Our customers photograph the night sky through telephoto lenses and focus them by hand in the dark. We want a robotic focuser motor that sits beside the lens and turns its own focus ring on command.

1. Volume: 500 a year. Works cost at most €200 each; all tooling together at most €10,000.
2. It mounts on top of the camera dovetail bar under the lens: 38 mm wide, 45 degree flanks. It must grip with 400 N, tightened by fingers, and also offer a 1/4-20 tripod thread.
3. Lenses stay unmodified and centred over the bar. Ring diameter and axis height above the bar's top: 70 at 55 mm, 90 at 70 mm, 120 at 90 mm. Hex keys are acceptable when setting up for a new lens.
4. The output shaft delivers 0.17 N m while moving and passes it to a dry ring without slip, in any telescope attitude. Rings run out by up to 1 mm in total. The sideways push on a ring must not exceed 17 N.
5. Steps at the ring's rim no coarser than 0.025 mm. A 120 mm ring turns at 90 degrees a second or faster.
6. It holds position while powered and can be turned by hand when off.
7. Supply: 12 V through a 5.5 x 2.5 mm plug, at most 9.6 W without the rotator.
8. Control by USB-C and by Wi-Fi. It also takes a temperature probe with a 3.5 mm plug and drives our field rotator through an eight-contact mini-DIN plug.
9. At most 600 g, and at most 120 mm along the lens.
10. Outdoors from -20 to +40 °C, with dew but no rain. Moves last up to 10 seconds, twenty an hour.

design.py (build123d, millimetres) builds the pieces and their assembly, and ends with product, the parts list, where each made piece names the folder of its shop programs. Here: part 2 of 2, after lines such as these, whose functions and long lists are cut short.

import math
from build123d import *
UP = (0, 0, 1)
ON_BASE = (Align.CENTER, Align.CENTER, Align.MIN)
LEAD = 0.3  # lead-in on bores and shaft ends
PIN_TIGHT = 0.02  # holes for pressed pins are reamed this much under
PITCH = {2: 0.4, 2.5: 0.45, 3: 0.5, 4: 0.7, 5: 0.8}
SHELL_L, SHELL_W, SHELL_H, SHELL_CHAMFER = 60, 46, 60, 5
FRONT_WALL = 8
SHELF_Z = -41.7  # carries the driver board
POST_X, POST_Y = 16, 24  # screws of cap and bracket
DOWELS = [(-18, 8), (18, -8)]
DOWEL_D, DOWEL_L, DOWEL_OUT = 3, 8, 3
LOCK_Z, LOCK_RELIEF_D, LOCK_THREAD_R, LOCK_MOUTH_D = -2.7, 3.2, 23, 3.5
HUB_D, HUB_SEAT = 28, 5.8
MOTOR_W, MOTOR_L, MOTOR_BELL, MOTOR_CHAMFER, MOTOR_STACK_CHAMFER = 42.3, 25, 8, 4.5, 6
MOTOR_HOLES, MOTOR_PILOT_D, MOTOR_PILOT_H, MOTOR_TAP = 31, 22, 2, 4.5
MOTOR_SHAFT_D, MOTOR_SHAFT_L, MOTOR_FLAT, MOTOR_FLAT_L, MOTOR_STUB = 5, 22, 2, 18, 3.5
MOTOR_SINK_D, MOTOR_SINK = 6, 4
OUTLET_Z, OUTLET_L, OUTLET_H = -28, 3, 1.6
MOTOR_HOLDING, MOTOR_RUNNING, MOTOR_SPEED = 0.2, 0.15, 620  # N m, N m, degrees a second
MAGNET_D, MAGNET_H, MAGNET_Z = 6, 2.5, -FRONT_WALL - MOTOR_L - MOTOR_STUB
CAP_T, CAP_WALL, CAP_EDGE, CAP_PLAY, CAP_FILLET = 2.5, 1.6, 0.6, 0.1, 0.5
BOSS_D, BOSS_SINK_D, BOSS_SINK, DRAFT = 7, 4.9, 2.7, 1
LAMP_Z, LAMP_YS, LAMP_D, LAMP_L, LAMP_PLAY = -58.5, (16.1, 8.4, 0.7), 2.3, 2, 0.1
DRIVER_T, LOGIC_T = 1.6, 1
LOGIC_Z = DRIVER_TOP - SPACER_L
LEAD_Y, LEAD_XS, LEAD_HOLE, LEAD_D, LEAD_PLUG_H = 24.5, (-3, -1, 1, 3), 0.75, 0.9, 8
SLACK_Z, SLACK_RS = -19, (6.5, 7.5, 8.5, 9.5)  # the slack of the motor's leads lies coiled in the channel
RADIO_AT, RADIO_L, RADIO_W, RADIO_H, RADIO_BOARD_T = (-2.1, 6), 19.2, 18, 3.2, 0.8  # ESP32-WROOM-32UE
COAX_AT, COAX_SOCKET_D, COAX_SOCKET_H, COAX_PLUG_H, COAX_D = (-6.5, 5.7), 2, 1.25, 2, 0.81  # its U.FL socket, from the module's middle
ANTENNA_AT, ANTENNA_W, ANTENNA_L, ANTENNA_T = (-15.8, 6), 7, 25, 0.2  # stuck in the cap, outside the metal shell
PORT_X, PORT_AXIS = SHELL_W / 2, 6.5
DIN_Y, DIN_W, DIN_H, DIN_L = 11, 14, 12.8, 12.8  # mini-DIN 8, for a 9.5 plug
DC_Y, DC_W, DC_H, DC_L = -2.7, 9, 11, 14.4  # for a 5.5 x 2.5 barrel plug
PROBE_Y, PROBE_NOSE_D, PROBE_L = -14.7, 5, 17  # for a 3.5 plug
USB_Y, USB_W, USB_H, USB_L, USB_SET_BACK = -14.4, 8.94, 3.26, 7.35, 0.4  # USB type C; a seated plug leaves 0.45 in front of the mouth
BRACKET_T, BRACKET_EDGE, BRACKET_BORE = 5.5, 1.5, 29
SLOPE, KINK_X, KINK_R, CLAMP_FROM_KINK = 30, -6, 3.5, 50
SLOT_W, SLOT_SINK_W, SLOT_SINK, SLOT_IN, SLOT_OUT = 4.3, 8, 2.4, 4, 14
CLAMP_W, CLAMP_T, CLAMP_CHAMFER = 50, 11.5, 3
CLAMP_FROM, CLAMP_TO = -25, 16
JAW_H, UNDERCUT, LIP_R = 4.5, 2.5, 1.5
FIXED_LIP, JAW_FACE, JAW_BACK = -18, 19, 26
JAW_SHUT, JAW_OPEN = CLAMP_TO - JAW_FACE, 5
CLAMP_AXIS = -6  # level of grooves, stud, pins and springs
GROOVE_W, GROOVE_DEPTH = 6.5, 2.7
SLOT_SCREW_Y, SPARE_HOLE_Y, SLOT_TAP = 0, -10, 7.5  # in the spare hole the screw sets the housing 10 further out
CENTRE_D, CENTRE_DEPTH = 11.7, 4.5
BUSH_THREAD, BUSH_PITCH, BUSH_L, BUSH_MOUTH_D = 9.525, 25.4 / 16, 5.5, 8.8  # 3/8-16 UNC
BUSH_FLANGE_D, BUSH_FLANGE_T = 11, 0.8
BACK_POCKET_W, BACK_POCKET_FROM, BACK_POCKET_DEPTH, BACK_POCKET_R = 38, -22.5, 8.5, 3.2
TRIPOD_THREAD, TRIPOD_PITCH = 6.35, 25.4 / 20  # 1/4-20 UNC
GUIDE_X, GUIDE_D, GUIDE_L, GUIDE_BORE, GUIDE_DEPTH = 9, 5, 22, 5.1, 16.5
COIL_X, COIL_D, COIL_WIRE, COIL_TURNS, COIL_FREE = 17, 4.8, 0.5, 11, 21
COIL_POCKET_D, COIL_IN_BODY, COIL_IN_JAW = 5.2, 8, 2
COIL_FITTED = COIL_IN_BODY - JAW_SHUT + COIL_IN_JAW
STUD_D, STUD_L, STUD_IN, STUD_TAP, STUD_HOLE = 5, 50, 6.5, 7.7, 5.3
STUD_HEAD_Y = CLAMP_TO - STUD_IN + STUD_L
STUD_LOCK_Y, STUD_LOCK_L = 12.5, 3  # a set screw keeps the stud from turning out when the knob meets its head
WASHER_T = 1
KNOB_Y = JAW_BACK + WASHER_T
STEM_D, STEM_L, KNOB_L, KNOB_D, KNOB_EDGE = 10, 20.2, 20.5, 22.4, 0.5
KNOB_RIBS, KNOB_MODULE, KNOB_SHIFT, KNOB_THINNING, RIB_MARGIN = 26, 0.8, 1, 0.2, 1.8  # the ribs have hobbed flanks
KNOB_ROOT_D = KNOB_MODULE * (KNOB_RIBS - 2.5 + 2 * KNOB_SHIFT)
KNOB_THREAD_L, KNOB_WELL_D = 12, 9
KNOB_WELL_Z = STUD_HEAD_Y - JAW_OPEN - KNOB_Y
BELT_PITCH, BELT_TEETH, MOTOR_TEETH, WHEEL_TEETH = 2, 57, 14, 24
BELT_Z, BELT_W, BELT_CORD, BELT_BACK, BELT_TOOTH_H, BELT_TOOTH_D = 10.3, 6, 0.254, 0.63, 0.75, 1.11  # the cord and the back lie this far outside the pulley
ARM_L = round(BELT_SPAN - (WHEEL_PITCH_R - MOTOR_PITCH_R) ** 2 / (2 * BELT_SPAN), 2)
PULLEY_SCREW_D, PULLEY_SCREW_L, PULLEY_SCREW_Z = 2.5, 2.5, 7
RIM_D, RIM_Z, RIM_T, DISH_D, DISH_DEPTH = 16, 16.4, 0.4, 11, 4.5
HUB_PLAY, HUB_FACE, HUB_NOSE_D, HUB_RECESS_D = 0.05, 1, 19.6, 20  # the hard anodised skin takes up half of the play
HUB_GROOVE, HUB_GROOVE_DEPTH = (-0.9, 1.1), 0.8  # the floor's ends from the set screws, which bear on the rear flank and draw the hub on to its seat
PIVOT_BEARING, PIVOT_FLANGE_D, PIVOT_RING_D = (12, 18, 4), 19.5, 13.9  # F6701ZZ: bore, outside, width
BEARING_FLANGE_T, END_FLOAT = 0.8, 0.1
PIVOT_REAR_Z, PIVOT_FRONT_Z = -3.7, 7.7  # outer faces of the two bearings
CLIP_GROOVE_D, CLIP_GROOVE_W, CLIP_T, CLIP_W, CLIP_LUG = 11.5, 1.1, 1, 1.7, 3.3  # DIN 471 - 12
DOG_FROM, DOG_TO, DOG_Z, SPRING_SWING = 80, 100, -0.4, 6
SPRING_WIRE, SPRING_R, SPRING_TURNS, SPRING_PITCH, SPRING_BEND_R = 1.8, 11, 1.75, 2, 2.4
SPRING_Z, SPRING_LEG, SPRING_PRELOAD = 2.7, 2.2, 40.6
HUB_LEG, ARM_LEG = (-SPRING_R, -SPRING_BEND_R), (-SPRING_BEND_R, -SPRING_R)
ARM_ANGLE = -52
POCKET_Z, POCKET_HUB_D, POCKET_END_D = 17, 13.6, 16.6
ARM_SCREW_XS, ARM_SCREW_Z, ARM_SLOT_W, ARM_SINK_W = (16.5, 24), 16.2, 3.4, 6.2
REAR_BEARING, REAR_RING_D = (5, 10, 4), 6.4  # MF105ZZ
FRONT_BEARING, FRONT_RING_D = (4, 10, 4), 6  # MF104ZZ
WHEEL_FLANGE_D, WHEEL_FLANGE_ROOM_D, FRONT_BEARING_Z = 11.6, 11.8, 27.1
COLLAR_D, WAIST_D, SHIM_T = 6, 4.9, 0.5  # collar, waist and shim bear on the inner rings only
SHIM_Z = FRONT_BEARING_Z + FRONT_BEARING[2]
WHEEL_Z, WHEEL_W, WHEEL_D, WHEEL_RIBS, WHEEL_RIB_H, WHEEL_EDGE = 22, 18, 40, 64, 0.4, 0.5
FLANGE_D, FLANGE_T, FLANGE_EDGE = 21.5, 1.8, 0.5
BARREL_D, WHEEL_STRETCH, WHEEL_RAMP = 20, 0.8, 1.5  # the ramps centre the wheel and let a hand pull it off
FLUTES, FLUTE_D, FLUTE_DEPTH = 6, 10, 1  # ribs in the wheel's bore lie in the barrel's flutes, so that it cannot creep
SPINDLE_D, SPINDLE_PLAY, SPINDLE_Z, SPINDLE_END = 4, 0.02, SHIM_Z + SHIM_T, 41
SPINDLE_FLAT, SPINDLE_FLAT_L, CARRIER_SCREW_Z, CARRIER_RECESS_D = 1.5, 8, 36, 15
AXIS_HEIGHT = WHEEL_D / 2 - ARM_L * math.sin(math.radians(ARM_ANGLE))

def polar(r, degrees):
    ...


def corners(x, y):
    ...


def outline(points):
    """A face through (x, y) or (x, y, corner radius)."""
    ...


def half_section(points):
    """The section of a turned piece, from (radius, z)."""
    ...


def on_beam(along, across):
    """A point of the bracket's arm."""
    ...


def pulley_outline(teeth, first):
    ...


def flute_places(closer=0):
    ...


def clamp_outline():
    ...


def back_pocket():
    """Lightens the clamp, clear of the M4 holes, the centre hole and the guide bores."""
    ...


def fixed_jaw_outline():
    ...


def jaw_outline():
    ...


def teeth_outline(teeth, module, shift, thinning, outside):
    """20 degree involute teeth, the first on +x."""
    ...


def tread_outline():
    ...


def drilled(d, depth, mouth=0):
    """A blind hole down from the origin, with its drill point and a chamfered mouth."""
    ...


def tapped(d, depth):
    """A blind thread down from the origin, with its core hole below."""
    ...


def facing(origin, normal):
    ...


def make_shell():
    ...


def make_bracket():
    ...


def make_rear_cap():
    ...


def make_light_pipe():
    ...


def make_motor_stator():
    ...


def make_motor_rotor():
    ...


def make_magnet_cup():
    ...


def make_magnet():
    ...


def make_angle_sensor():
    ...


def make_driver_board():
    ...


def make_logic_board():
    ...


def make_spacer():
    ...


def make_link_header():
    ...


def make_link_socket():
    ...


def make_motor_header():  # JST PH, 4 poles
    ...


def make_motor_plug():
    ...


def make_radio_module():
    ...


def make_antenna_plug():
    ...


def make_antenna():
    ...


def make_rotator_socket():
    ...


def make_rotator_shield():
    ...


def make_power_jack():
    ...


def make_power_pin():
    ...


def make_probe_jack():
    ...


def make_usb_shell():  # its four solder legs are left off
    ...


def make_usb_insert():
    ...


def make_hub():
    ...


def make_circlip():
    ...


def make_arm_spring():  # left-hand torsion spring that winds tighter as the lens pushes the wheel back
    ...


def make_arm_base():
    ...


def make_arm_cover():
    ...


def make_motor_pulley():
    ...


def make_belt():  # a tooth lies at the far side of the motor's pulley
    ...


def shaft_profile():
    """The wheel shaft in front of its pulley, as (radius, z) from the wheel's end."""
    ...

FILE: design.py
def make_wheel_shaft():
    with BuildPart() as shaft:
        revolve(half_section([(0, SPINDLE_END), *shaft_profile(), (0, RIM_Z)]), Axis.Z)
        extrude(Pos(Z=BELT_Z) * pulley_outline(WHEEL_TEETH, 180 / WHEEL_TEETH), amount=RIM_Z - BELT_Z, dir=UP)
        with Locations(facing((0, 0, BELT_Z), (0, 0, -1))):
            Hole(DISH_D / 2, DISH_DEPTH)
        with Locations((SPINDLE_FLAT + 1, 0, SPINDLE_END - SPINDLE_FLAT_L)):
            Box(2, SPINDLE_D, SPINDLE_FLAT_L, align=ON_BASE, mode=Mode.SUBTRACT)
    return shaft.part


def make_wheel_carrier():
    rim, barrel, recess, bore, c = FLANGE_D / 2, BARREL_D / 2, CARRIER_RECESS_D / 2, SPINDLE_D / 2, FLANGE_EDGE
    back, front = WHEEL_Z - FLANGE_T, WHEEL_Z + WHEEL_W + FLANGE_T
    with BuildPart() as carrier:
        revolve(half_section([(recess, back), (rim - c, back), (rim, back + c), (rim, WHEEL_Z), (barrel, WHEEL_Z + WHEEL_RAMP), (barrel, WHEEL_Z + WHEEL_W - WHEEL_RAMP), (rim, WHEEL_Z + WHEEL_W),
                              (rim, front - c), (rim - c, front), (bore, front), (bore, SPINDLE_Z), (recess, SPINDLE_Z)]), Axis.Z)
        with Locations(*[(x, y, WHEEL_Z + WHEEL_RAMP) for x, y in flute_places()]):
            Cylinder(FLUTE_D / 2, WHEEL_W - 2 * WHEEL_RAMP, align=ON_BASE, mode=Mode.SUBTRACT)
        with Locations(facing((barrel, 0, CARRIER_SCREW_Z), (1, 0, 0))):
            Hole(3 / 2, barrel)
    return carrier.part


def make_wheel():  # 50 Shore A
    r, bore, lip, c = WHEEL_D / 2 + 0.1, (BARREL_D - WHEEL_STRETCH) / 2, (FLANGE_D - WHEEL_STRETCH) / 2, WHEEL_EDGE + 0.1
    ribs = bore - FLUTE_DEPTH - 0.1
    ramp = WHEEL_RAMP * (lip - ribs) / (lip - bore)
    with BuildPart() as wheel:
        with BuildSketch():
            add(tread_outline())
            Circle(bore, mode=Mode.SUBTRACT)
            with Locations(*flute_places(WHEEL_STRETCH / 2)):
                Circle(FLUTE_D / 2)
            add(tread_outline(), mode=Mode.INTERSECT)
        extrude(amount=WHEEL_W)
        revolve(half_section([(ribs, ramp), (lip, 0), (r - c, 0), (r, c), (r, WHEEL_W - c), (r - c, WHEEL_W), (lip, WHEEL_W), (ribs, WHEEL_W - ramp)]), Axis.Z, mode=Mode.INTERSECT)
    return wheel.part


# ---------------------------------------------------------------- clamp

def make_clamp_body():
    root, end = FIXED_LIP - UNDERCUT, lambda x: facing((x, CLAMP_TO, CLAMP_AXIS), (0, 1, 0))
    with BuildPart() as body:
        extrude(clamp_outline(), amount=-CLAMP_T, dir=UP)
        extrude(fixed_jaw_outline(), amount=JAW_H, dir=UP)
        extrude(Plane.YZ * outline([(root, 0), (FIXED_LIP, 0), (FIXED_LIP, UNDERCUT)]), amount=CLAMP_W, both=True, mode=Mode.SUBTRACT)
        # A groove each side; the bracket's rib runs in the one with the M4 holes
        for side in (-1, 1):
            with Locations((side * CLAMP_W / 2, 0, CLAMP_AXIS)):
                Box(2 * GROOVE_DEPTH, 2 * CLAMP_W, GROOVE_W, mode=Mode.SUBTRACT)
        with Locations(*[facing((CLAMP_W / 2 - GROOVE_DEPTH, y, CLAMP_AXIS), (1, 0, 0)) for y in (SLOT_SCREW_Y, SPARE_HOLE_Y)]):
            add(tapped(4, SLOT_TAP), mode=Mode.SUBTRACT)
        CounterBoreHole(BUSH_THREAD / 2, CENTRE_D / 2, CENTRE_DEPTH, CLAMP_T)
        with Locations(facing((0, 0, -CLAMP_T), (0, 0, -1))):
            Hole(CENTRE_D / 2, BUSH_FLANGE_T)
        extrude(Pos(Z=-CLAMP_T) * back_pocket(), amount=BACK_POCKET_DEPTH, dir=UP, mode=Mode.SUBTRACT)
        with Locations(end(0)):
            add(tapped(STUD_D, STUD_TAP), mode=Mode.SUBTRACT)
        with Locations(facing((0, STUD_LOCK_Y, -CLAMP_T), (0, 0, -1))):
            Hole(3 / 2, CLAMP_T + CLAMP_AXIS)
        with Locations(end(-GUIDE_X), end(GUIDE_X)):
            add(drilled(GUIDE_BORE, GUIDE_DEPTH, LEAD), mode=Mode.SUBTRACT)
        with Locations(end(-COIL_X), end(COIL_X)):
            Hole(COIL_POCKET_D / 2, COIL_IN_BODY)
    return body.part


def make_jaw():
    lip, face = JAW_FACE - UNDERCUT, lambda x: facing((x, JAW_FACE, CLAMP_AXIS), (0, -1, 0))
    with BuildPart() as jaw:
        extrude(Pos(Z=-CLAMP_T) * jaw_outline(), amount=CLAMP_T + JAW_H, dir=UP)
        extrude(Plane.YZ * outline([(lip, -CLAMP_T), (JAW_FACE, -CLAMP_T), (JAW_FACE, 0), (lip, UNDERCUT)]), amount=CLAMP_W, both=True, mode=Mode.SUBTRACT)
        for side in (-1, 1):
            with Locations((side * CLAMP_W / 2, JAW_FACE, CLAMP_AXIS)):
                Box(2 * GROOVE_DEPTH, CLAMP_W, GROOVE_W, mode=Mode.SUBTRACT)
        with Locations(face(0)):
            Hole(STUD_HOLE / 2)
        with Locations(face(-GUIDE_X), face(GUIDE_X)):
            CounterSinkHole((GUIDE_D - PIN_TIGHT) / 2, GUIDE_D / 2 + LEAD, JAW_BACK - JAW_FACE, 90)
        with Locations(face(-COIL_X), face(COIL_X)):
            Hole(COIL_POCKET_D / 2, COIL_IN_JAW)
    return jaw.part


def make_jaw_spring():
    with BuildPart() as spring:
        Cylinder(COIL_D / 2, COIL_FITTED, align=ON_BASE)
        Hole(COIL_D / 2 - COIL_WIRE)
    return spring.part


def knob_profile():
    """The turned outside as (radius, z), from the stem's end."""
    stem, root, tip, end, rise = STEM_D / 2, KNOB_ROOT_D / 2 - 0.1, KNOB_D / 2, STEM_L + KNOB_L, (KNOB_D - KNOB_ROOT_D) / 2
    return [(stem - LEAD, 0), (stem, LEAD), (stem, STEM_L), (root - LEAD, STEM_L), (root, STEM_L + LEAD), (root, STEM_L + RIB_MARGIN), (tip, STEM_L + RIB_MARGIN + rise / 2),
            (tip, end - RIB_MARGIN - rise / 2), (root, end - RIB_MARGIN), (root, end - KNOB_EDGE), (root - KNOB_EDGE, end)]


def make_knob():
    end = STEM_L + KNOB_L
    with BuildPart() as knob:
        extrude(Rot(Z=180 / KNOB_RIBS) * teeth_outline(KNOB_RIBS, KNOB_MODULE, KNOB_SHIFT, KNOB_THINNING, KNOB_D + 0.2), amount=end, dir=UP)
        revolve(half_section([(0, 0), *knob_profile(), (0, end)]), Axis.Z, mode=Mode.INTERSECT)
        Hole(STUD_D / 2)
        with Locations((0, 0, end)):
            add(drilled(STUD_HOLE, end - KNOB_THREAD_L), mode=Mode.SUBTRACT)
            Hole(KNOB_WELL_D / 2, end - KNOB_WELL_Z)
    return knob.part


def make_thread_bush():
    with BuildPart() as bush:
        Cylinder(BUSH_THREAD / 2, BUSH_L, align=ON_BASE)
        Cylinder(BUSH_FLANGE_D / 2, BUSH_FLANGE_T, align=ON_BASE)
        with Locations((0, 0, BUSH_L)):
            CounterSinkHole(TRIPOD_THREAD / 2, BUSH_MOUTH_D / 2, BUSH_L, 90)
        Box(BUSH_FLANGE_D, 1.2, BUSH_FLANGE_T - 0.2, align=ON_BASE, mode=Mode.SUBTRACT)
    return bush.part


# ---------------------------------------------------------------- standard parts

def hexagon(flats):
    with BuildSketch() as key:
        RegularPolygon(flats / 2, 6, major_radius=False)
    return key.sketch


def make_cap_screw(d, length):
    head, key = {2.5: (4.5, 2), 3: (5.5, 2.5), 5: (8.5, 4)}[d]
    r, tip, edge = d / 2, 0.12 * d, 0.1 * d
    with BuildPart() as screw:
        revolve(half_section([(0, -length), (r - tip, -length), (r, tip - length), (r, 0), (head / 2, 0), (head / 2, d - edge), (head / 2 - edge, d), (0, d)]), Axis.Z)
        extrude(Pos(Z=d) * hexagon(key), amount=-0.55 * d, dir=UP, mode=Mode.SUBTRACT)
    return screw.part


def make_button_screw(d, length):
    r, tip, head, height = d / 2, 0.12 * d, 0.95 * d, 0.55 * d
    with BuildPart() as screw:
        revolve(half_section([(0, -length), (r - tip, -length), (r, tip - length), (r, 0), (head, 0), (head, 0.15 * height), (0.775 * d, 0.35 * d, 0.625 * d), (0.39 * d, height), (0, height)]), Axis.Z)
        extrude(Pos(Z=height) * hexagon({3: 2, 4: 2.5}[d]), amount=-0.325 * d, dir=UP, mode=Mode.SUBTRACT)
    return screw.part


def make_countersunk_screw(d, length):
    r, tip = d / 2, 0.1 * d
    with BuildPart() as screw:
        revolve(half_section([(0, -length), (r - tip, -length), (r, tip - length), (r, -0.62 * d), (1.12 * d, 0), (0, 0)]), Axis.Z)
        extrude(hexagon({3: 2}[d]), amount=-0.44 * d, dir=UP, mode=Mode.SUBTRACT)
    return screw.part


def make_set_screw(d, length):
    r, tip = d / 2, 0.12 * d
    with BuildPart() as screw:
        revolve(half_section([(0, -length), (r - tip, -length), (r, tip - length), (r, 0), (0, 0)]), Axis.Z)
        extrude(hexagon({2.5: 1.3, 3: 1.5}[d]), amount=-0.39 * length, dir=UP, mode=Mode.SUBTRACT)
    return screw.part


def make_dowel(d, length):
    with BuildPart() as dowel:
        Cylinder(d / 2, length, align=ON_BASE)
        chamfer(dowel.edges().filter_by(GeomType.CIRCLE), d / 10)
    return dowel.part


def make_ring(bore, outside, width):
    with BuildPart() as ring:
        Cylinder(outside / 2, width, align=ON_BASE)
        Hole(bore / 2)
    return ring.part


def make_outer_ring(bearing, inner_ring, flange_d):
    """With its shields, and its flange on z = 0."""
    bore, outside, width = bearing
    shield, lip = inner_ring / 2 + 0.05, outside / 2 - 0.16 * (outside - bore)
    with BuildPart() as ring:
        revolve(half_section([(shield, 0.3), (lip, 0.3), (lip, 0), (flange_d / 2, 0), (flange_d / 2, BEARING_FLANGE_T), (outside / 2, BEARING_FLANGE_T), (outside / 2, width),
                              (lip, width), (lip, width - 0.3), (shield, width - 0.3)]), Axis.Z)
    return ring.part


def make_inner_ring(bearing, inner_ring):
    return make_ring(bearing[0], inner_ring, bearing[2])


if __name__ == "__main__":
    HOUSING = Location(Plane((0, 0, AXIS_HEIGHT), (0, 1, 0), (1, 0, 0)))
    ARM = HOUSING * Rot(Z=ARM_ANGLE)
    OUTPUT = ARM * Pos(ARM_L, 0)
    DRIVER = HOUSING * Pos(Z=SHELF_Z) * Rot(Y=180)
    LOGIC = HOUSING * Pos(Z=LOGIC_Z) * Rot(Y=180)
    CLAMP = Pos(-CLAMP_W / 2, on_beam(0, 0)[0], AXIS_HEIGHT + on_beam(0, 0)[1]) * Rot(X=SLOPE)
    port = lambda y: DRIVER * Pos(PORT_X, y, DRIVER_T)
    USB = LOGIC * Pos(PORT_X - USB_SET_BACK, USB_Y)
    to_knob = lambda x, y: CLAMP * Pos(x, y, CLAMP_AXIS) * Rot(X=-90)
    radial = lambda angle, r, z: Rot(Z=angle) * Pos(r, 0, z) * Rot(Y=90)
    LOCK_L, LOCK_ANGLES = 5, (90, 180, 270, 0)
    LOCK_R = (HUB_D - HUB_PLAY) / 2 - HUB_GROOVE_DEPTH + 0.38 * 3 + HUB_GROOVE[0] + LOCK_L  # the point's chamfer lies on the groove's flank
    PIVOTS = [ARM * Pos(Z=PIVOT_REAR_Z), ARM * Pos(Z=PIVOT_FRONT_Z) * Rot(Y=180)]
    RADIO = LOGIC * Pos(*RADIO_AT, LOGIC_T)
    COAX = RADIO * Pos(*COAX_AT, RADIO_BOARD_T)
    ANTENNA = LOGIC * Pos(*ANTENNA_AT, LOGIC_Z + SHELL_L + CAP_T - CAP_WALL - ANTENNA_T)

    dowel, guide_pin = make_dowel(DOWEL_D, DOWEL_L), make_dowel(GUIDE_D, GUIDE_L)
    motor_screw, stack_screw, lock_screw = make_cap_screw(3, 8), make_cap_screw(2.5, 25), make_set_screw(3, LOCK_L)
    bracket_screw, arm_screw = make_countersunk_screw(3, 12), make_button_screw(3, 8)
    jaw_spring, spacer, light_pipe = make_jaw_spring(), make_spacer(), make_light_pipe()
    pivot_outer, pivot_inner = make_outer_ring(PIVOT_BEARING, PIVOT_RING_D, PIVOT_FLANGE_D), make_inner_ring(PIVOT_BEARING, PIVOT_RING_D)

    assembly = Compound(children=[
        CLAMP * make_clamp_body(),  # Clamp body-1
        CLAMP * Pos(Z=-CLAMP_T) * make_thread_bush(),  # Thread bush-1
        to_knob(0, STUD_HEAD_Y) * make_cap_screw(STUD_D, STUD_L),  # Clamp stud-1
        CLAMP * Pos(0, STUD_LOCK_Y, CLAMP_AXIS - STUD_D / 2 - STUD_LOCK_L) * Rot(Y=180) * make_set_screw(3, STUD_LOCK_L),  # Stud screw-1
        CLAMP * make_jaw(),  # Jaw-1
        *[to_knob(x, JAW_BACK - GUIDE_L) * guide_pin for x in (-GUIDE_X, GUIDE_X)],  # Guide pin
        *[to_knob(x, CLAMP_TO - COIL_IN_BODY) * jaw_spring for x in (-COIL_X, COIL_X)],  # Jaw spring
        to_knob(0, JAW_BACK) * make_ring(STUD_HOLE, STEM_D, WASHER_T),  # Knob washer-1
        to_knob(0, KNOB_Y) * make_knob(),  # Knob-1
        HOUSING * Pos(*on_beam(SLOT_SCREW_Y, CLAMP_AXIS), BRACKET_T - SLOT_SINK) * make_button_screw(4, 12),  # Slot screw-1
        HOUSING * make_bracket(),  # Bracket-1
        HOUSING * make_shell(),  # Shell-1
        *[HOUSING * Pos(x, y, DOWEL_OUT - DOWEL_L) * dowel for x, y in DOWELS],  # Bracket dowel
        *[HOUSING * Pos(x, y, BRACKET_T) * bracket_screw for x, y in corners(POST_X, POST_Y)],  # Bracket screw
        *[HOUSING * radial(angle, LOCK_R, LOCK_Z) * lock_screw for angle in LOCK_ANGLES],  # Lock screw
        HOUSING * Pos(Z=-FRONT_WALL) * make_motor_stator(),  # Motor stator-1
        *[HOUSING * Pos(x, y, -MOTOR_SINK) * motor_screw for x, y in corners(MOTOR_HOLES / 2, MOTOR_HOLES / 2)],  # Motor screw
        ARM * Pos(Z=-FRONT_WALL) * make_motor_rotor(),  # Motor rotor-1
        ARM * Pos(Z=MAGNET_Z) * make_magnet_cup(),  # Magnet cup-1
        ARM * Pos(Z=MAGNET_Z - MAGNET_H) * make_magnet(),  # Encoder magnet-1
        ARM * make_motor_pulley(),  # Motor pulley-1
        ARM * radial(0, MOTOR_FLAT + PULLEY_SCREW_L, PULLEY_SCREW_Z) * make_set_screw(PULLEY_SCREW_D, PULLEY_SCREW_L),  # Pulley screw-1
        DRIVER * make_driver_board(),  # Driver board-1
        DRIVER * Rot(Y=180) * make_angle_sensor(),  # Angle sensor-1
        DRIVER * Pos(0, LEAD_Y) * make_motor_header(),  # Motor header-1
        DRIVER * Pos(0, LEAD_Y) * make_motor_plug(),  # Motor plug-1
        port(DIN_Y) * make_rotator_socket(),  # Rotator socket-1
        port(DIN_Y) * make_rotator_shield(),  # Rotator shield-1
        port(DC_Y) * make_power_jack(),  # Power jack-1
        port(DC_Y) * make_power_pin(),  # Power pin-1
        port(PROBE_Y) * make_probe_jack(),  # Probe jack-1
        DRIVER * Pos(Z=DRIVER_T) * make_link_header(),  # Link header-1
        *[DRIVER * Pos(x, y, DRIVER_T) * spacer for x, y in corners(POST_X, POST_Y)],  # Spacer
        LOGIC * make_logic_board(),  # Logic board-1
        LOGIC * make_link_socket(),  # Link socket-1
        USB * make_usb_shell(),  # USB socket-1
        USB * make_usb_insert(),  # USB insert-1
        RADIO * make_radio_module(),  # Radio module-1
        COAX * make_antenna_plug(),  # Antenna plug-1
        ANTENNA * make_antenna(),  # Antenna-1
        HOUSING * make_rear_cap(),  # Rear cap-1
        *[HOUSING * Pos(-PORT_X, y, LAMP_Z) * Rot(Y=90) * light_pipe for y in LAMP_YS],  # Light pipe
        *[HOUSING * Pos(x, y, BOSS_SINK - SHELL_L - CAP_T) * Rot(Y=180) * stack_screw for x, y in corners(POST_X, POST_Y)],  # Cap screw
        ARM * make_hub(),  # Hub-1
        *[place * pivot_outer for place in PIVOTS],  # Pivot bearing outer
        *[place * pivot_inner for place in PIVOTS],  # Pivot bearing inner
        ARM * Pos(Z=PIVOT_REAR_Z - CLIP_T) * make_circlip(),  # Circlip-1
        ARM * make_arm_spring(),  # Arm spring-1
        ARM * make_arm_base(),  # Arm base-1
        ARM * make_arm_cover(),  # Arm cover-1
        *[ARM * Pos(x, 0, ARM_SCREW_Z) * arm_screw for x in ARM_SCREW_XS],  # Arm screw
        ARM * make_belt(),  # Belt-1
        OUTPUT * Pos(Z=POCKET_Z) * make_outer_ring(REAR_BEARING, REAR_RING_D, WHEEL_FLANGE_D),  # Rear bearing outer-1
        OUTPUT * Pos(Z=POCKET_Z) * make_inner_ring(REAR_BEARING, REAR_RING_D),  # Rear bearing inner-1
        OUTPUT * Pos(Z=SHIM_Z) * Rot(Y=180) * make_outer_ring(FRONT_BEARING, FRONT_RING_D, WHEEL_FLANGE_D),  # Front bearing outer-1
        OUTPUT * Pos(Z=FRONT_BEARING_Z) * make_inner_ring(FRONT_BEARING, FRONT_RING_D),  # Front bearing inner-1
        OUTPUT * Pos(Z=SHIM_Z) * make_ring(SPINDLE_D + 0.1, COLLAR_D, SHIM_T),  # Shim-1
        OUTPUT * make_wheel_shaft(),  # Wheel shaft-1
        OUTPUT * make_wheel_carrier(),  # Wheel carrier-1
        OUTPUT * radial(0, SPINDLE_FLAT + 6, CARRIER_SCREW_Z) * make_set_screw(3, 6),  # Carrier screw-1
        OUTPUT * Pos(Z=WHEEL_Z) * make_wheel(),  # Wheel-1
    ])

    at = lambda frame, x=0, y=0, z=0: [round(v, 4) for v in (frame * Pos(x, y, z)).position]
    way = lambda frame, x=0, y=0, z=0: [round(v, 6) for v in (frame * Pos(x, y, z)).position - frame.position]
    copies = lambda name, count: [f"{name}-{k + 1}" for k in range(count)]
    put = lambda names, side, travel: {"put": [names] if isinstance(names, str) else names, "from": side, "travel": travel}
    thread = lambda d, start, end, pitch=None, male=False: {"male": male, "d": d, "pitch": pitch or PITCH[d], "from": list(start), "to": list(end)}
    FRONT, BACK, PORTS, KNOB_SIDE = [1, 0, 0], [-1, 0, 0], [0, -1, 0], way(CLAMP, y=1)
    ALUMINIUM, BLACK, RED, STAINLESS = "aluminium 6061-T6", "#2f3033 anodised aluminium", "#b3182c anodised aluminium", "stainless steel"
    MOTOR = "hybrid stepper motor, NEMA 17, 25 long, 1.8 deg, 1 A, 0.2 N m holding, double shaft: 5 x 22 with a flat, 5 x 3.5 for an encoder, both ends placed to +-0.2 from the mounting face; leads 100 long"
    F6701, MF105, MF104 = "flanged ball bearing F6701ZZ, 12 x 18 x 4", "flanged ball bearing MF105ZZ, 5 x 10 x 4", "flanged ball bearing MF104ZZ, 4 x 10 x 4"
    DIN, DC, USB_C = "mini-DIN 8 socket, right angle, 1 A", "DC jack 5.5 x 2.5, right angle, 24 V 2.5 A", "USB-C socket HC-TYPE-C-16P-01A, 16 pins, through-hole legs"
    spring_leg = SPRING_BEND_R + SPRING_LEG

    def motor_lead(x, r):
        """From the plug, one and a half turns down round the channel, to the motor's outlet."""
        high, low = LEAD_Y + 0.8, MOTOR_W / 2 + 0.8
        turns = [(polar(r, 90 * k), polar(1, 90 * k + 90), high + (low - high) * k / 6) for k in range(7)]
        return [["housing", at(HOUSING, x, LEAD_Y, SHELF_Z + LEAD_PLUG_H), FRONT],
                *[["housing", at(HOUSING, u, y, SLACK_Z + v), way(HOUSING, du, 0, dv)] for (u, v), (du, dv), y in turns],
                ["housing", at(HOUSING, -x, low, OUTLET_Z), BACK]]

    product = {
        "name": "Robotic focus motor for telephoto lenses",
        "yearly": 500,
        "pieces": {
            "Shell": {"folder": "shell", "material": ALUMINIUM, "finish": RED},
            "Bracket": {"folder": "bracket", "material": ALUMINIUM, "finish": BLACK},
            "Rear cap": {"folder": "rear_cap", "material": "PC-ABS", "finish": "black plastic"},
            "Driver board": {"folder": "driver_board", "material": "FR4", "finish": "green plastic"},
            "Logic board": {"folder": "logic_board", "material": "FR4", "finish": "green plastic"},
            "Magnet cup": {"folder": "magnet_cup", "material": ALUMINIUM, "finish": "aluminium"},
            "Motor pulley": {"folder": "motor_pulley", "material": "stainless steel 303", "finish": STAINLESS},
            "Hub": {"folder": "hub", "material": ALUMINIUM, "finish": BLACK},
            "Arm spring": {"folder": "arm_spring", "material": "spring steel", "finish": "blackened steel"},
            "Arm base": {"folder": "arm_base", "material": ALUMINIUM, "finish": BLACK},
            "Arm cover": {"folder": "arm_cover", "material": ALUMINIUM, "finish": BLACK},
            "Wheel shaft": {"folder": "wheel_shaft", "material": "stainless steel 303", "finish": STAINLESS},
            "Wheel carrier": {"folder": "wheel_carrier", "material": ALUMINIUM, "finish": BLACK},
            "Wheel": {"folder": "wheel", "material": "rubber EPDM", "finish": "black rubber"},
            "Clamp body": {"folder": "clamp_body", "material": ALUMINIUM, "finish": BLACK},
            "Jaw": {"folder": "jaw", "material": ALUMINIUM, "finish": BLACK},
            "Jaw spring": {"folder": "jaw_spring", "material": "stainless steel 304", "finish": STAINLESS},
            "Knob": {"folder": "knob", "material": ALUMINIUM, "finish": BLACK, "threads": [thread(STUD_D, (0, 0, 0), (0, 0, KNOB_THREAD_L))]},
            "Motor stator": {"bought": MOTOR, "material": "steel", "finish": "steel", "grams": 108,
                             "threads": [thread(3, (x, y, 0), (x, y, -MOTOR_TAP - 0.5)) for x, y in corners(MOTOR_HOLES / 2, MOTOR_HOLES / 2)]},
            "Motor rotor": {"bought": MOTOR, "material": "steel", "finish": "steel", "grams": 42},
            "Encoder magnet": {"bought": "MAGNET 6x2.5"},  # magnetised across its diameter
            "Angle sensor": {"bought": "magnetic encoder chip MT6701CT, 14 bit, 3.3 V", "material": "plastic", "finish": "black plastic", "grams": 0.1},
            "Motor header": {"bought": "header JST B4B-PH-K, 2 A", "material": "PA6", "finish": "white plastic", "grams": 0.3},
            "Motor plug": {"bought": "plug JST PHR-4 with crimp contacts, 2 A", "material": "PA6", "finish": "white plastic", "grams": 0.3},

            "Rotator socket": {"bought": DIN, "material": "PBT-GF30", "finish": "black plastic", "grams": 2.8},
            "Rotator shield": {"bought": DIN, "material": "brass", "finish": "nickel", "grams": 0.6},
            "Power jack": {"bought": DC, "material": "PBT-GF30", "finish": "black plastic", "grams": 1.3},
            "Power pin": {"bought": DC, "material": "brass", "finish": "nickel", "grams": 0.3},
            "Probe jack": {"bought": "jack socket 3.5 mm, 3 poles, surface mount", "material": "PA6", "finish": "black plastic", "grams": 0.6},
            "USB socket": {"bought": USB_C, "material": STAINLESS, "finish": "nickel", "grams": 0.4},
            "USB insert": {"bought": USB_C, "material": "PA6", "finish": "black plastic", "grams": 0.2},
            "Link header": {"bought": "pin header 2 x 8, 2 mm pitch, 1 A", "material": "brass", "finish": "black plastic", "grams": 0.6},
            "Link socket": {"bought": "socket strip 2 x 8, 2 mm pitch, 1 A", "material": "PA6", "finish": "black plastic", "grams": 0.5},
            "Radio module": {"bought": "Wi-Fi module ESP32-WROOM-32UE with U.FL socket, 3.3 V", "material": "FR4", "finish": "nickel", "grams": 2},
            "Antenna": {"bought": "flexible antenna 2.4 GHz, 25 x 7, self-adhesive, with 0.81 coaxial lead", "material": "PET", "finish": "black plastic", "grams": 0.2},
            "Antenna plug": {"bought": "U.FL plug for 0.81 coaxial lead", "material": "brass", "finish": "gold", "grams": 0.05},
            "Spacer": {"bought": "solder-in spacer 2.7 x 13", "material": "brass", "finish": "tin", "grams": 1.4},
            "Light pipe": {"bought": "light pipe 2.2 x 2, frosted", "material": "PC", "finish": "#77736f plastic", "grams": 0.01},
            "Thread bush": {"bought": "tripod thread bush, 3/8-16 to 1/4-20", "material": STAINLESS, "finish": STAINLESS, "grams": 1.6,
                            "threads": [thread(BUSH_THREAD, (0, 0, BUSH_FLANGE_T), (0, 0, BUSH_L), BUSH_PITCH, True), thread(TRIPOD_THREAD, (0, 0, 0), (0, 0, BUSH_L), TRIPOD_PITCH)]},
            "Belt": {"bought": "toothed belt GT3 2MGT, 114 long, 6 wide, glass cord", "material": "rubber CR", "finish": "black rubber", "grams": 0.9},
            "Circlip": {"bought": "circlip DIN 471 12 x 1", "material": "spring steel", "finish": "blackened steel", "grams": 0.5, "flexible": True},
            "Shim": {"bought": "shim washer 4 x 6 x 0.5", "material": STAINLESS, "finish": STAINLESS, "grams": 0.06},
            **{name: {"bought": bearing, "material": "bearing steel 100Cr6", "finish": "steel", "grams": grams} for name, bearing, grams in (
                ("Pivot bearing outer", F6701, 2.2), ("Pivot bearing inner", F6701, 1.2), ("Rear bearing outer", MF105, 1), ("Rear bearing inner", MF105, 0.4),
                ("Front bearing outer", MF104, 1), ("Front bearing inner", MF104, 0.5))},
            "Bracket dowel": {"bought": "ISO2338 3x8", "finish": STAINLESS},
            "Guide pin": {"bought": "hardened dowel pin ISO 8734, 5 m6 x 22, C1", "material": "stainless steel 420", "finish": STAINLESS, "grams": 3.3},
            "Knob washer": {"bought": "ISO7089 M5", "finish": STAINLESS},
            "Clamp stud": {"bought": "socket cap screw M5 x 50, fully threaded, A2", "material": STAINLESS, "finish": STAINLESS, "grams": 8,
                           "threads": [thread(STUD_D, (0, 0, 0), (0, 0, -STUD_L), male=True)]},
            "Stud screw": {"bought": "ISO4026 M3x3", "finish": STAINLESS},
            "Slot screw": {"bought": "ISO7380 M4x12", "finish": STAINLESS},
            "Motor screw": {"bought": "ISO4762 M3x8", "finish": STAINLESS},
            "Cap screw": {"bought": "ISO4762 M2.5x25", "finish": STAINLESS},
            "Bracket screw": {"bought": "ISO10642 M3x12", "finish": STAINLESS},
            "Arm screw": {"bought": "ISO7380 M3x8", "finish": STAINLESS},
            "Lock screw": {"bought": "ISO4026 M3x5", "finish": STAINLESS},
            "Pulley screw": {"bought": "ISO4026 M2.5x2.5", "finish": STAINLESS},
            "Carrier screw": {"bought": "ISO4026 M3x6", "finish": STAINLESS},
        },
        "bodies": {
            "clamp": ["Clamp body-1", "Thread bush-1", "Clamp stud-1", "Stud screw-1", "Slot screw-1"],
            "jaw": ["Jaw-1", *copies("Guide pin", 2), "Knob washer-1"],  # the washer is loose on the stud
            "knob": ["Knob-1"],
            "housing": ["Bracket-1", "Shell-1", *copies("Bracket dowel", 2), *copies("Bracket screw", 4), *copies("Lock screw", 4), "Motor stator-1", *copies("Motor screw", 4),
                        "Driver board-1", "Angle sensor-1", "Motor header-1", "Motor plug-1", "Rotator socket-1", "Rotator shield-1", "Power jack-1", "Power pin-1", "Probe jack-1",
                        "Link header-1", *copies("Spacer", 4), "Logic board-1", "Link socket-1", "USB socket-1", "USB insert-1", "Radio module-1", "Antenna plug-1", "Antenna-1",
                        "Rear cap-1", *copies("Light pipe", 3), *copies("Cap screw", 4)],
            "rotor": ["Motor rotor-1", "Magnet cup-1", "Encoder magnet-1", "Motor pulley-1", "Pulley screw-1"],
            "hub": ["Hub-1", *copies("Pivot bearing outer", 2)],
            "arm": ["Arm base-1", *copies("Pivot bearing inner", 2), "Circlip-1", "Arm cover-1", *copies("Arm screw", 2), "Belt-1", "Front bearing outer-1", "Rear bearing outer-1"],
            "wheel": ["Wheel shaft-1", "Front bearing inner-1", "Rear bearing inner-1", "Shim-1", "Wheel carrier-1", "Carrier screw-1", "Wheel-1"],
        },
        "joins": [
            *[[pin, "Jaw-1", "press"] for pin in copies("Guide pin", 2)],
            ["Clamp stud-1", "Clamp body-1", "glue"],  # a permanent thread locker, good for 4 N m on this thread
            # Screwed in with a thread locker that a key can undo
            ["Pulley screw-1", "Motor pulley-1", "glue"], ["Carrier screw-1", "Wheel carrier-1", "glue"],
            *[[screw, "Motor stator-1", "glue"] for screw in copies("Motor screw", 4)], *[[screw, "Arm base-1", "glue"] for screw in copies("Arm screw", 2)],
            *[[pin, "Shell-1", "press"] for pin in copies("Bracket dowel", 2)],
            ["Magnet cup-1", "Motor rotor-1", "glue"], ["Encoder magnet-1", "Magnet cup-1", "glue"],
            *[[part, "Driver board-1", "solder"] for part in ("Angle sensor-1", "Motor header-1", "Rotator socket-1", "Power jack-1", "Probe jack-1", "Link header-1", *copies("Spacer", 4))],
            *[[part, "Logic board-1", "solder"] for part in ("Link socket-1", "USB socket-1", "USB insert-1", "Radio module-1")],
            ["Antenna plug-1", "Radio module-1", "press"], ["Antenna-1", "Rear cap-1", "glue"],
            ["Motor plug-1", "Motor header-1", "press"],  # held by its contacts and two small detents
            *[[pipe, "Rear cap-1", "glue"] for pipe in copies("Light pipe", 3)],
            ["Circlip-1", "Arm base-1", "snap"], *[[ring, "Hub-1", "press"] for ring in copies("Pivot bearing outer", 2)],
            ["Front bearing inner-1", "Wheel shaft-1", "press"], ["Rear bearing inner-1", "Wheel shaft-1", "press"],
            ["Wheel-1", "Wheel carrier-1", "press"],  # stretched over the flange on to the fluted barrel
        ],
        "joints": [
            {"name": "knob", "type": "screw", "on": "clamp", "moves": "knob", "at": at(CLAMP, 0, KNOB_Y, CLAMP_AXIS), "axis": KNOB_SIDE, "pitch": PITCH[STUD_D],
             "range": [360 * JAW_SHUT / PITCH[STUD_D], 360 * JAW_OPEN / PITCH[STUD_D]]},
            {"name": "jaw", "type": "slide", "on": "clamp", "moves": "jaw", "at": at(CLAMP, 0, JAW_FACE, CLAMP_AXIS), "axis": KNOB_SIDE, "range": [JAW_SHUT, JAW_OPEN]},
            {"name": "slot", "type": "slide", "on": "clamp", "moves": "housing", "at": at(CLAMP, CLAMP_W / 2, SLOT_SCREW_Y, CLAMP_AXIS), "axis": way(CLAMP, y=-1),
             "range": [-SLOT_IN, SLOT_OUT], "holds_by": ["Slot screw-1", "Bracket-1"]},
            {"name": "swing", "type": "hinge", "on": "housing", "moves": "hub", "at": at(HOUSING, z=LOCK_Z), "axis": FRONT, "holds_by": ["Lock screw-1", "Hub-1"]},  # all four screws hold it
            {"name": "spring", "type": "hinge", "on": "hub", "moves": "arm", "at": at(HOUSING, z=(PIVOT_REAR_Z + PIVOT_FRONT_Z) / 2), "axis": FRONT, "range": [-SPRING_SWING, 0]},
            {"name": "motor", "type": "hinge", "on": "housing", "moves": "rotor", "at": at(HOUSING, z=-FRONT_WALL - MOTOR_L / 2), "axis": FRONT},
            {"name": "wheel", "type": "hinge", "on": "arm", "moves": "wheel", "at": at(OUTPUT, z=(POCKET_Z + SHIM_Z) / 2), "axis": FRONT},
        ],
        "stops": [
            {"joint": "knob", "at": 360 * JAW_OPEN / PITCH[STUD_D], "between": ["Knob-1", "Clamp stud-1"]},
            {"joint": "jaw", "at": JAW_SHUT, "between": ["Jaw-1", "Clamp body-1"]},
            *[{"joint": "slot", "at": end, "between": ["Bracket-1", "Slot screw-1"]} for end in (-SLOT_IN, SLOT_OUT)],
            *[{"joint": "spring", "at": end, "between": ["Arm base-1", "Hub-1"]} for end in (-SPRING_SWING, 0)],
        ],
        "couples": [
            # The belt also rolls round the motor's pulley as the arm swings
            {"follows": "wheel", "drive": "motor", "between": ["Wheel shaft-1", "Motor pulley-1"], "belt": "Belt-1"},
        ],
        "followers": [
            {"joint": "jaw", "between": ["Knob washer-1", "Knob-1"], "toward": 1},
        ],
        "springs": [
            *[{"copy": name, "from": ["clamp", at(CLAMP, x, CLAMP_TO - COIL_IN_BODY, CLAMP_AXIS)], "to": ["jaw", at(CLAMP, x, JAW_FACE + COIL_IN_JAW, CLAMP_AXIS)]}
              for name, x in zip(copies("Jaw spring", 2), (-COIL_X, COIL_X))],
            {"copy": "Arm spring-1", "from": ["hub", at(ARM, *HUB_LEG, SPRING_Z - spring_leg)],
             "to": ["arm", at(ARM, *ARM_LEG, SPRING_Z + SPRING_TURNS * SPRING_PITCH + spring_leg)]},
        ],
        "drives": [{"joint": "motor", "by": ["Motor stator-1", "Motor rotor-1"], "rated": MOTOR_RUNNING, "peak": MOTOR_HOLDING, "speed": MOTOR_SPEED, "brake": False}],
        "tools": [{"on": "Wheel-1", "at": at(OUTPUT, z=WHEEL_Z + WHEEL_W / 2), "payload_kg": 0}],  # the bar carries the lens
        # 12 V, 0.8 A (1.5 A with the rotator): DC jack, resettable fuse, reverse and surge diodes; feeds both stepper drivers and the converter.
        # 3.3 V, 0.5 A: step-down converter on the driver board, fed from 12 V or USB through two diodes; reaches the logic board through the link header.
        # Focus motor, 0.85 A a phase while it runs (6.2 W in its windings), 0.95 A for a moment to break away, 0.3 A at rest: driver U2, motor header, the four leads below. Rotator motor: driver U3, mini-DIN socket.
        # Angle sensor U4 (I2C), motor thermistor and probe jack (analogue inputs): on the driver board, read through the link header.
        # Wi-Fi: module U1 on the logic board, the coaxial lead below, the antenna in the cap.
        # There is no brake and no stop button: the controller stops the motor by the drivers' enable line.
        "cables": [
            *[{"d": LEAD_D, "finish": f"{colour} plastic", "through": motor_lead(x, r)} for x, r, colour in zip(LEAD_XS, SLACK_RS, ("black", "green", "red", "blue"))],
            {"d": COAX_D, "finish": "grey plastic", "through": [["housing", at(frame, *place), way(frame, *heading)] for frame, place, heading in (
                (COAX, (-3, 0, COAX_PLUG_H - 0.6), (-1, 0)), (ANTENNA, (-3.5, 1, -2), (0, -1)), (ANTENNA, (-3.5, -7, -2.4), (0, -1)), (ANTENNA, (-0.25, -10.25, -2.2), (1, 0)),
                (ANTENNA, (3, -7, -1.8), (0, 1)), (ANTENNA, (0.5, 0, -COAX_D / 2), (0, 1)))]},
        ],
        "order": [
            {"put": ["Shell-1"]},
            put(copies("Bracket dowel", 2), FRONT, 10),
            {"group": "motor", "steps": [{"put": ["Motor stator-1", "Motor rotor-1"]}, put("Magnet cup-1", BACK, 8), put("Encoder magnet-1", BACK, 6)]},
            put("@motor", BACK, 80),
            put(copies("Motor screw", 4), FRONT, 14),
            put("Motor pulley-1", FRONT, 14),
            put("Pulley screw-1", way(ARM, x=1), 35),
            put("Bracket-1", FRONT, 22),
            put(copies("Bracket screw", 4), FRONT, 14),
            {"group": "electronics", "steps": [
                {"put": ["Driver board-1"]},
                put("Angle sensor-1", FRONT, 5), put("Probe jack-1", BACK, 5), put(copies("Spacer", 4), BACK, 5),
                put(["Power jack-1", "Power pin-1"], BACK, 8), put(["Rotator socket-1", "Rotator shield-1"], BACK, 8),
                put("Link header-1", BACK, 8), put("Motor header-1", FRONT, 8),
                {"group": "logic", "steps": [{"put": ["Logic board-1"]}, put(["USB socket-1", "USB insert-1"], FRONT, 5), put("Link socket-1", FRONT, 6),
                                             put("Radio module-1", BACK, 5), put("Antenna plug-1", BACK, 4)]},
                put("@logic", BACK, 10),
                {"group": "cap", "steps": [{"put": ["Rear cap-1"]}, put(copies("Light pipe", 3), PORTS, 5), put("Antenna-1", FRONT, 25)]},
                {"put": ["@cap"], "path": [[0, -2, 0], [-25, 0, 0]]},
                put("Motor plug-1", FRONT, 10),  # beside the shell: the leads reach 60 past its rim, and are then coiled into the channel
            ]},
            put("@electronics", BACK, 32),
            put(copies("Cap screw", 4), BACK, 28),  # with a locking patch, and only 0.1 N m on the plastic
            {"group": "pivot", "steps": [
                {"put": ["Hub-1"]},
                put(["Pivot bearing outer-1", "Pivot bearing inner-1"], BACK, 8), put(["Pivot bearing outer-2", "Pivot bearing inner-2"], FRONT, 6),
                put("Arm spring-1", FRONT, 12),
                put("Arm base-1", FRONT, 18),  # with the hub on a pin spanner, it is turned on its bearings until the dog drops into the notch
                put("Circlip-1", BACK, 5),
            ]},
            put("@pivot", FRONT, 25),
            *[put(name, way(HOUSING, *polar(1, angle)), 20) for name, angle in zip(copies("Lock screw", 4), LOCK_ANGLES)],
            {"group": "head", "steps": [
                {"put": ["Wheel shaft-1"]},
                put(["Rear bearing outer-1", "Rear bearing inner-1"], FRONT, 26), put("Arm cover-1", FRONT, 33), put(["Front bearing outer-1", "Front bearing inner-1"], FRONT, 16),
                put("Shim-1", FRONT, 12), put("Wheel carrier-1", FRONT, 23), put("Carrier screw-1", way(OUTPUT, x=1), 12),
                put("Belt-1", BACK, 8),
            ]},
            put("@head", FRONT, 10),
            put(copies("Arm screw", 2), FRONT, 12),
            put("Wheel-1", FRONT, 22),
            {"group": "clamp", "steps": [
                {"put": ["Clamp body-1"]},
                put("Thread bush-1", way(CLAMP, z=-1), 8), put(copies("Jaw spring", 2), KNOB_SIDE, 12),
                {"group": "jaw", "steps": [{"put": ["Jaw-1"]}, put(copies("Guide pin", 2), way(CLAMP, y=-1), 10)]},
                put("@jaw", KNOB_SIDE, 20),
                {"group": "knob", "steps": [{"put": ["Knob-1"]}, put("Clamp stud-1", KNOB_SIDE, 60), put("Knob washer-1", way(CLAMP, y=-1), 20)]},
                put("@knob", KNOB_SIDE, 20),
                put("Stud screw-1", way(CLAMP, z=-1), 6),
            ]},
            put("@clamp", KNOB_SIDE, 50),
            put("Slot screw-1", FRONT, 18),
        ],
        "show": [
            {"move": {"knob": -675}, "seconds": 1},
            {"move": {"slot": 12, "swing": -30}, "seconds": 0.8},
            {"move": {"slot": 5.8, "swing": -9.3}, "seconds": 0.8},
            {"move": {"slot": 4.8, "spring": -1.5}, "seconds": 0.6},
            {"move": {"motor": 1080}, "seconds": 1.8, "steady": True},
            {"move": {"motor": 540}, "seconds": 0.9, "steady": True},
            {"move": {"motor": 660}, "seconds": 0.4},
        ],
        "stands": False,
        "mounted": ["Clamp body-1"],
        "spec": {
            "grams": 538, "volts": 12, "watts": 9.6, "mates": [["Thread bush-1", "1/4-20"]],
            "work": [{"drive": "knob", "by": "finger", "out": "jaw", "travel": JAW_OPEN - JAW_SHUT, "newtons": 400}],
            "loads": [{"on": "Wheel-1", "newtons": 17, "way": way(ARM, y=-1), "at": at(OUTPUT, z=WHEEL_Z + WHEEL_W / 2)}, {"joint": "wheel", "newton_metres": 0.17}],
        },
    }
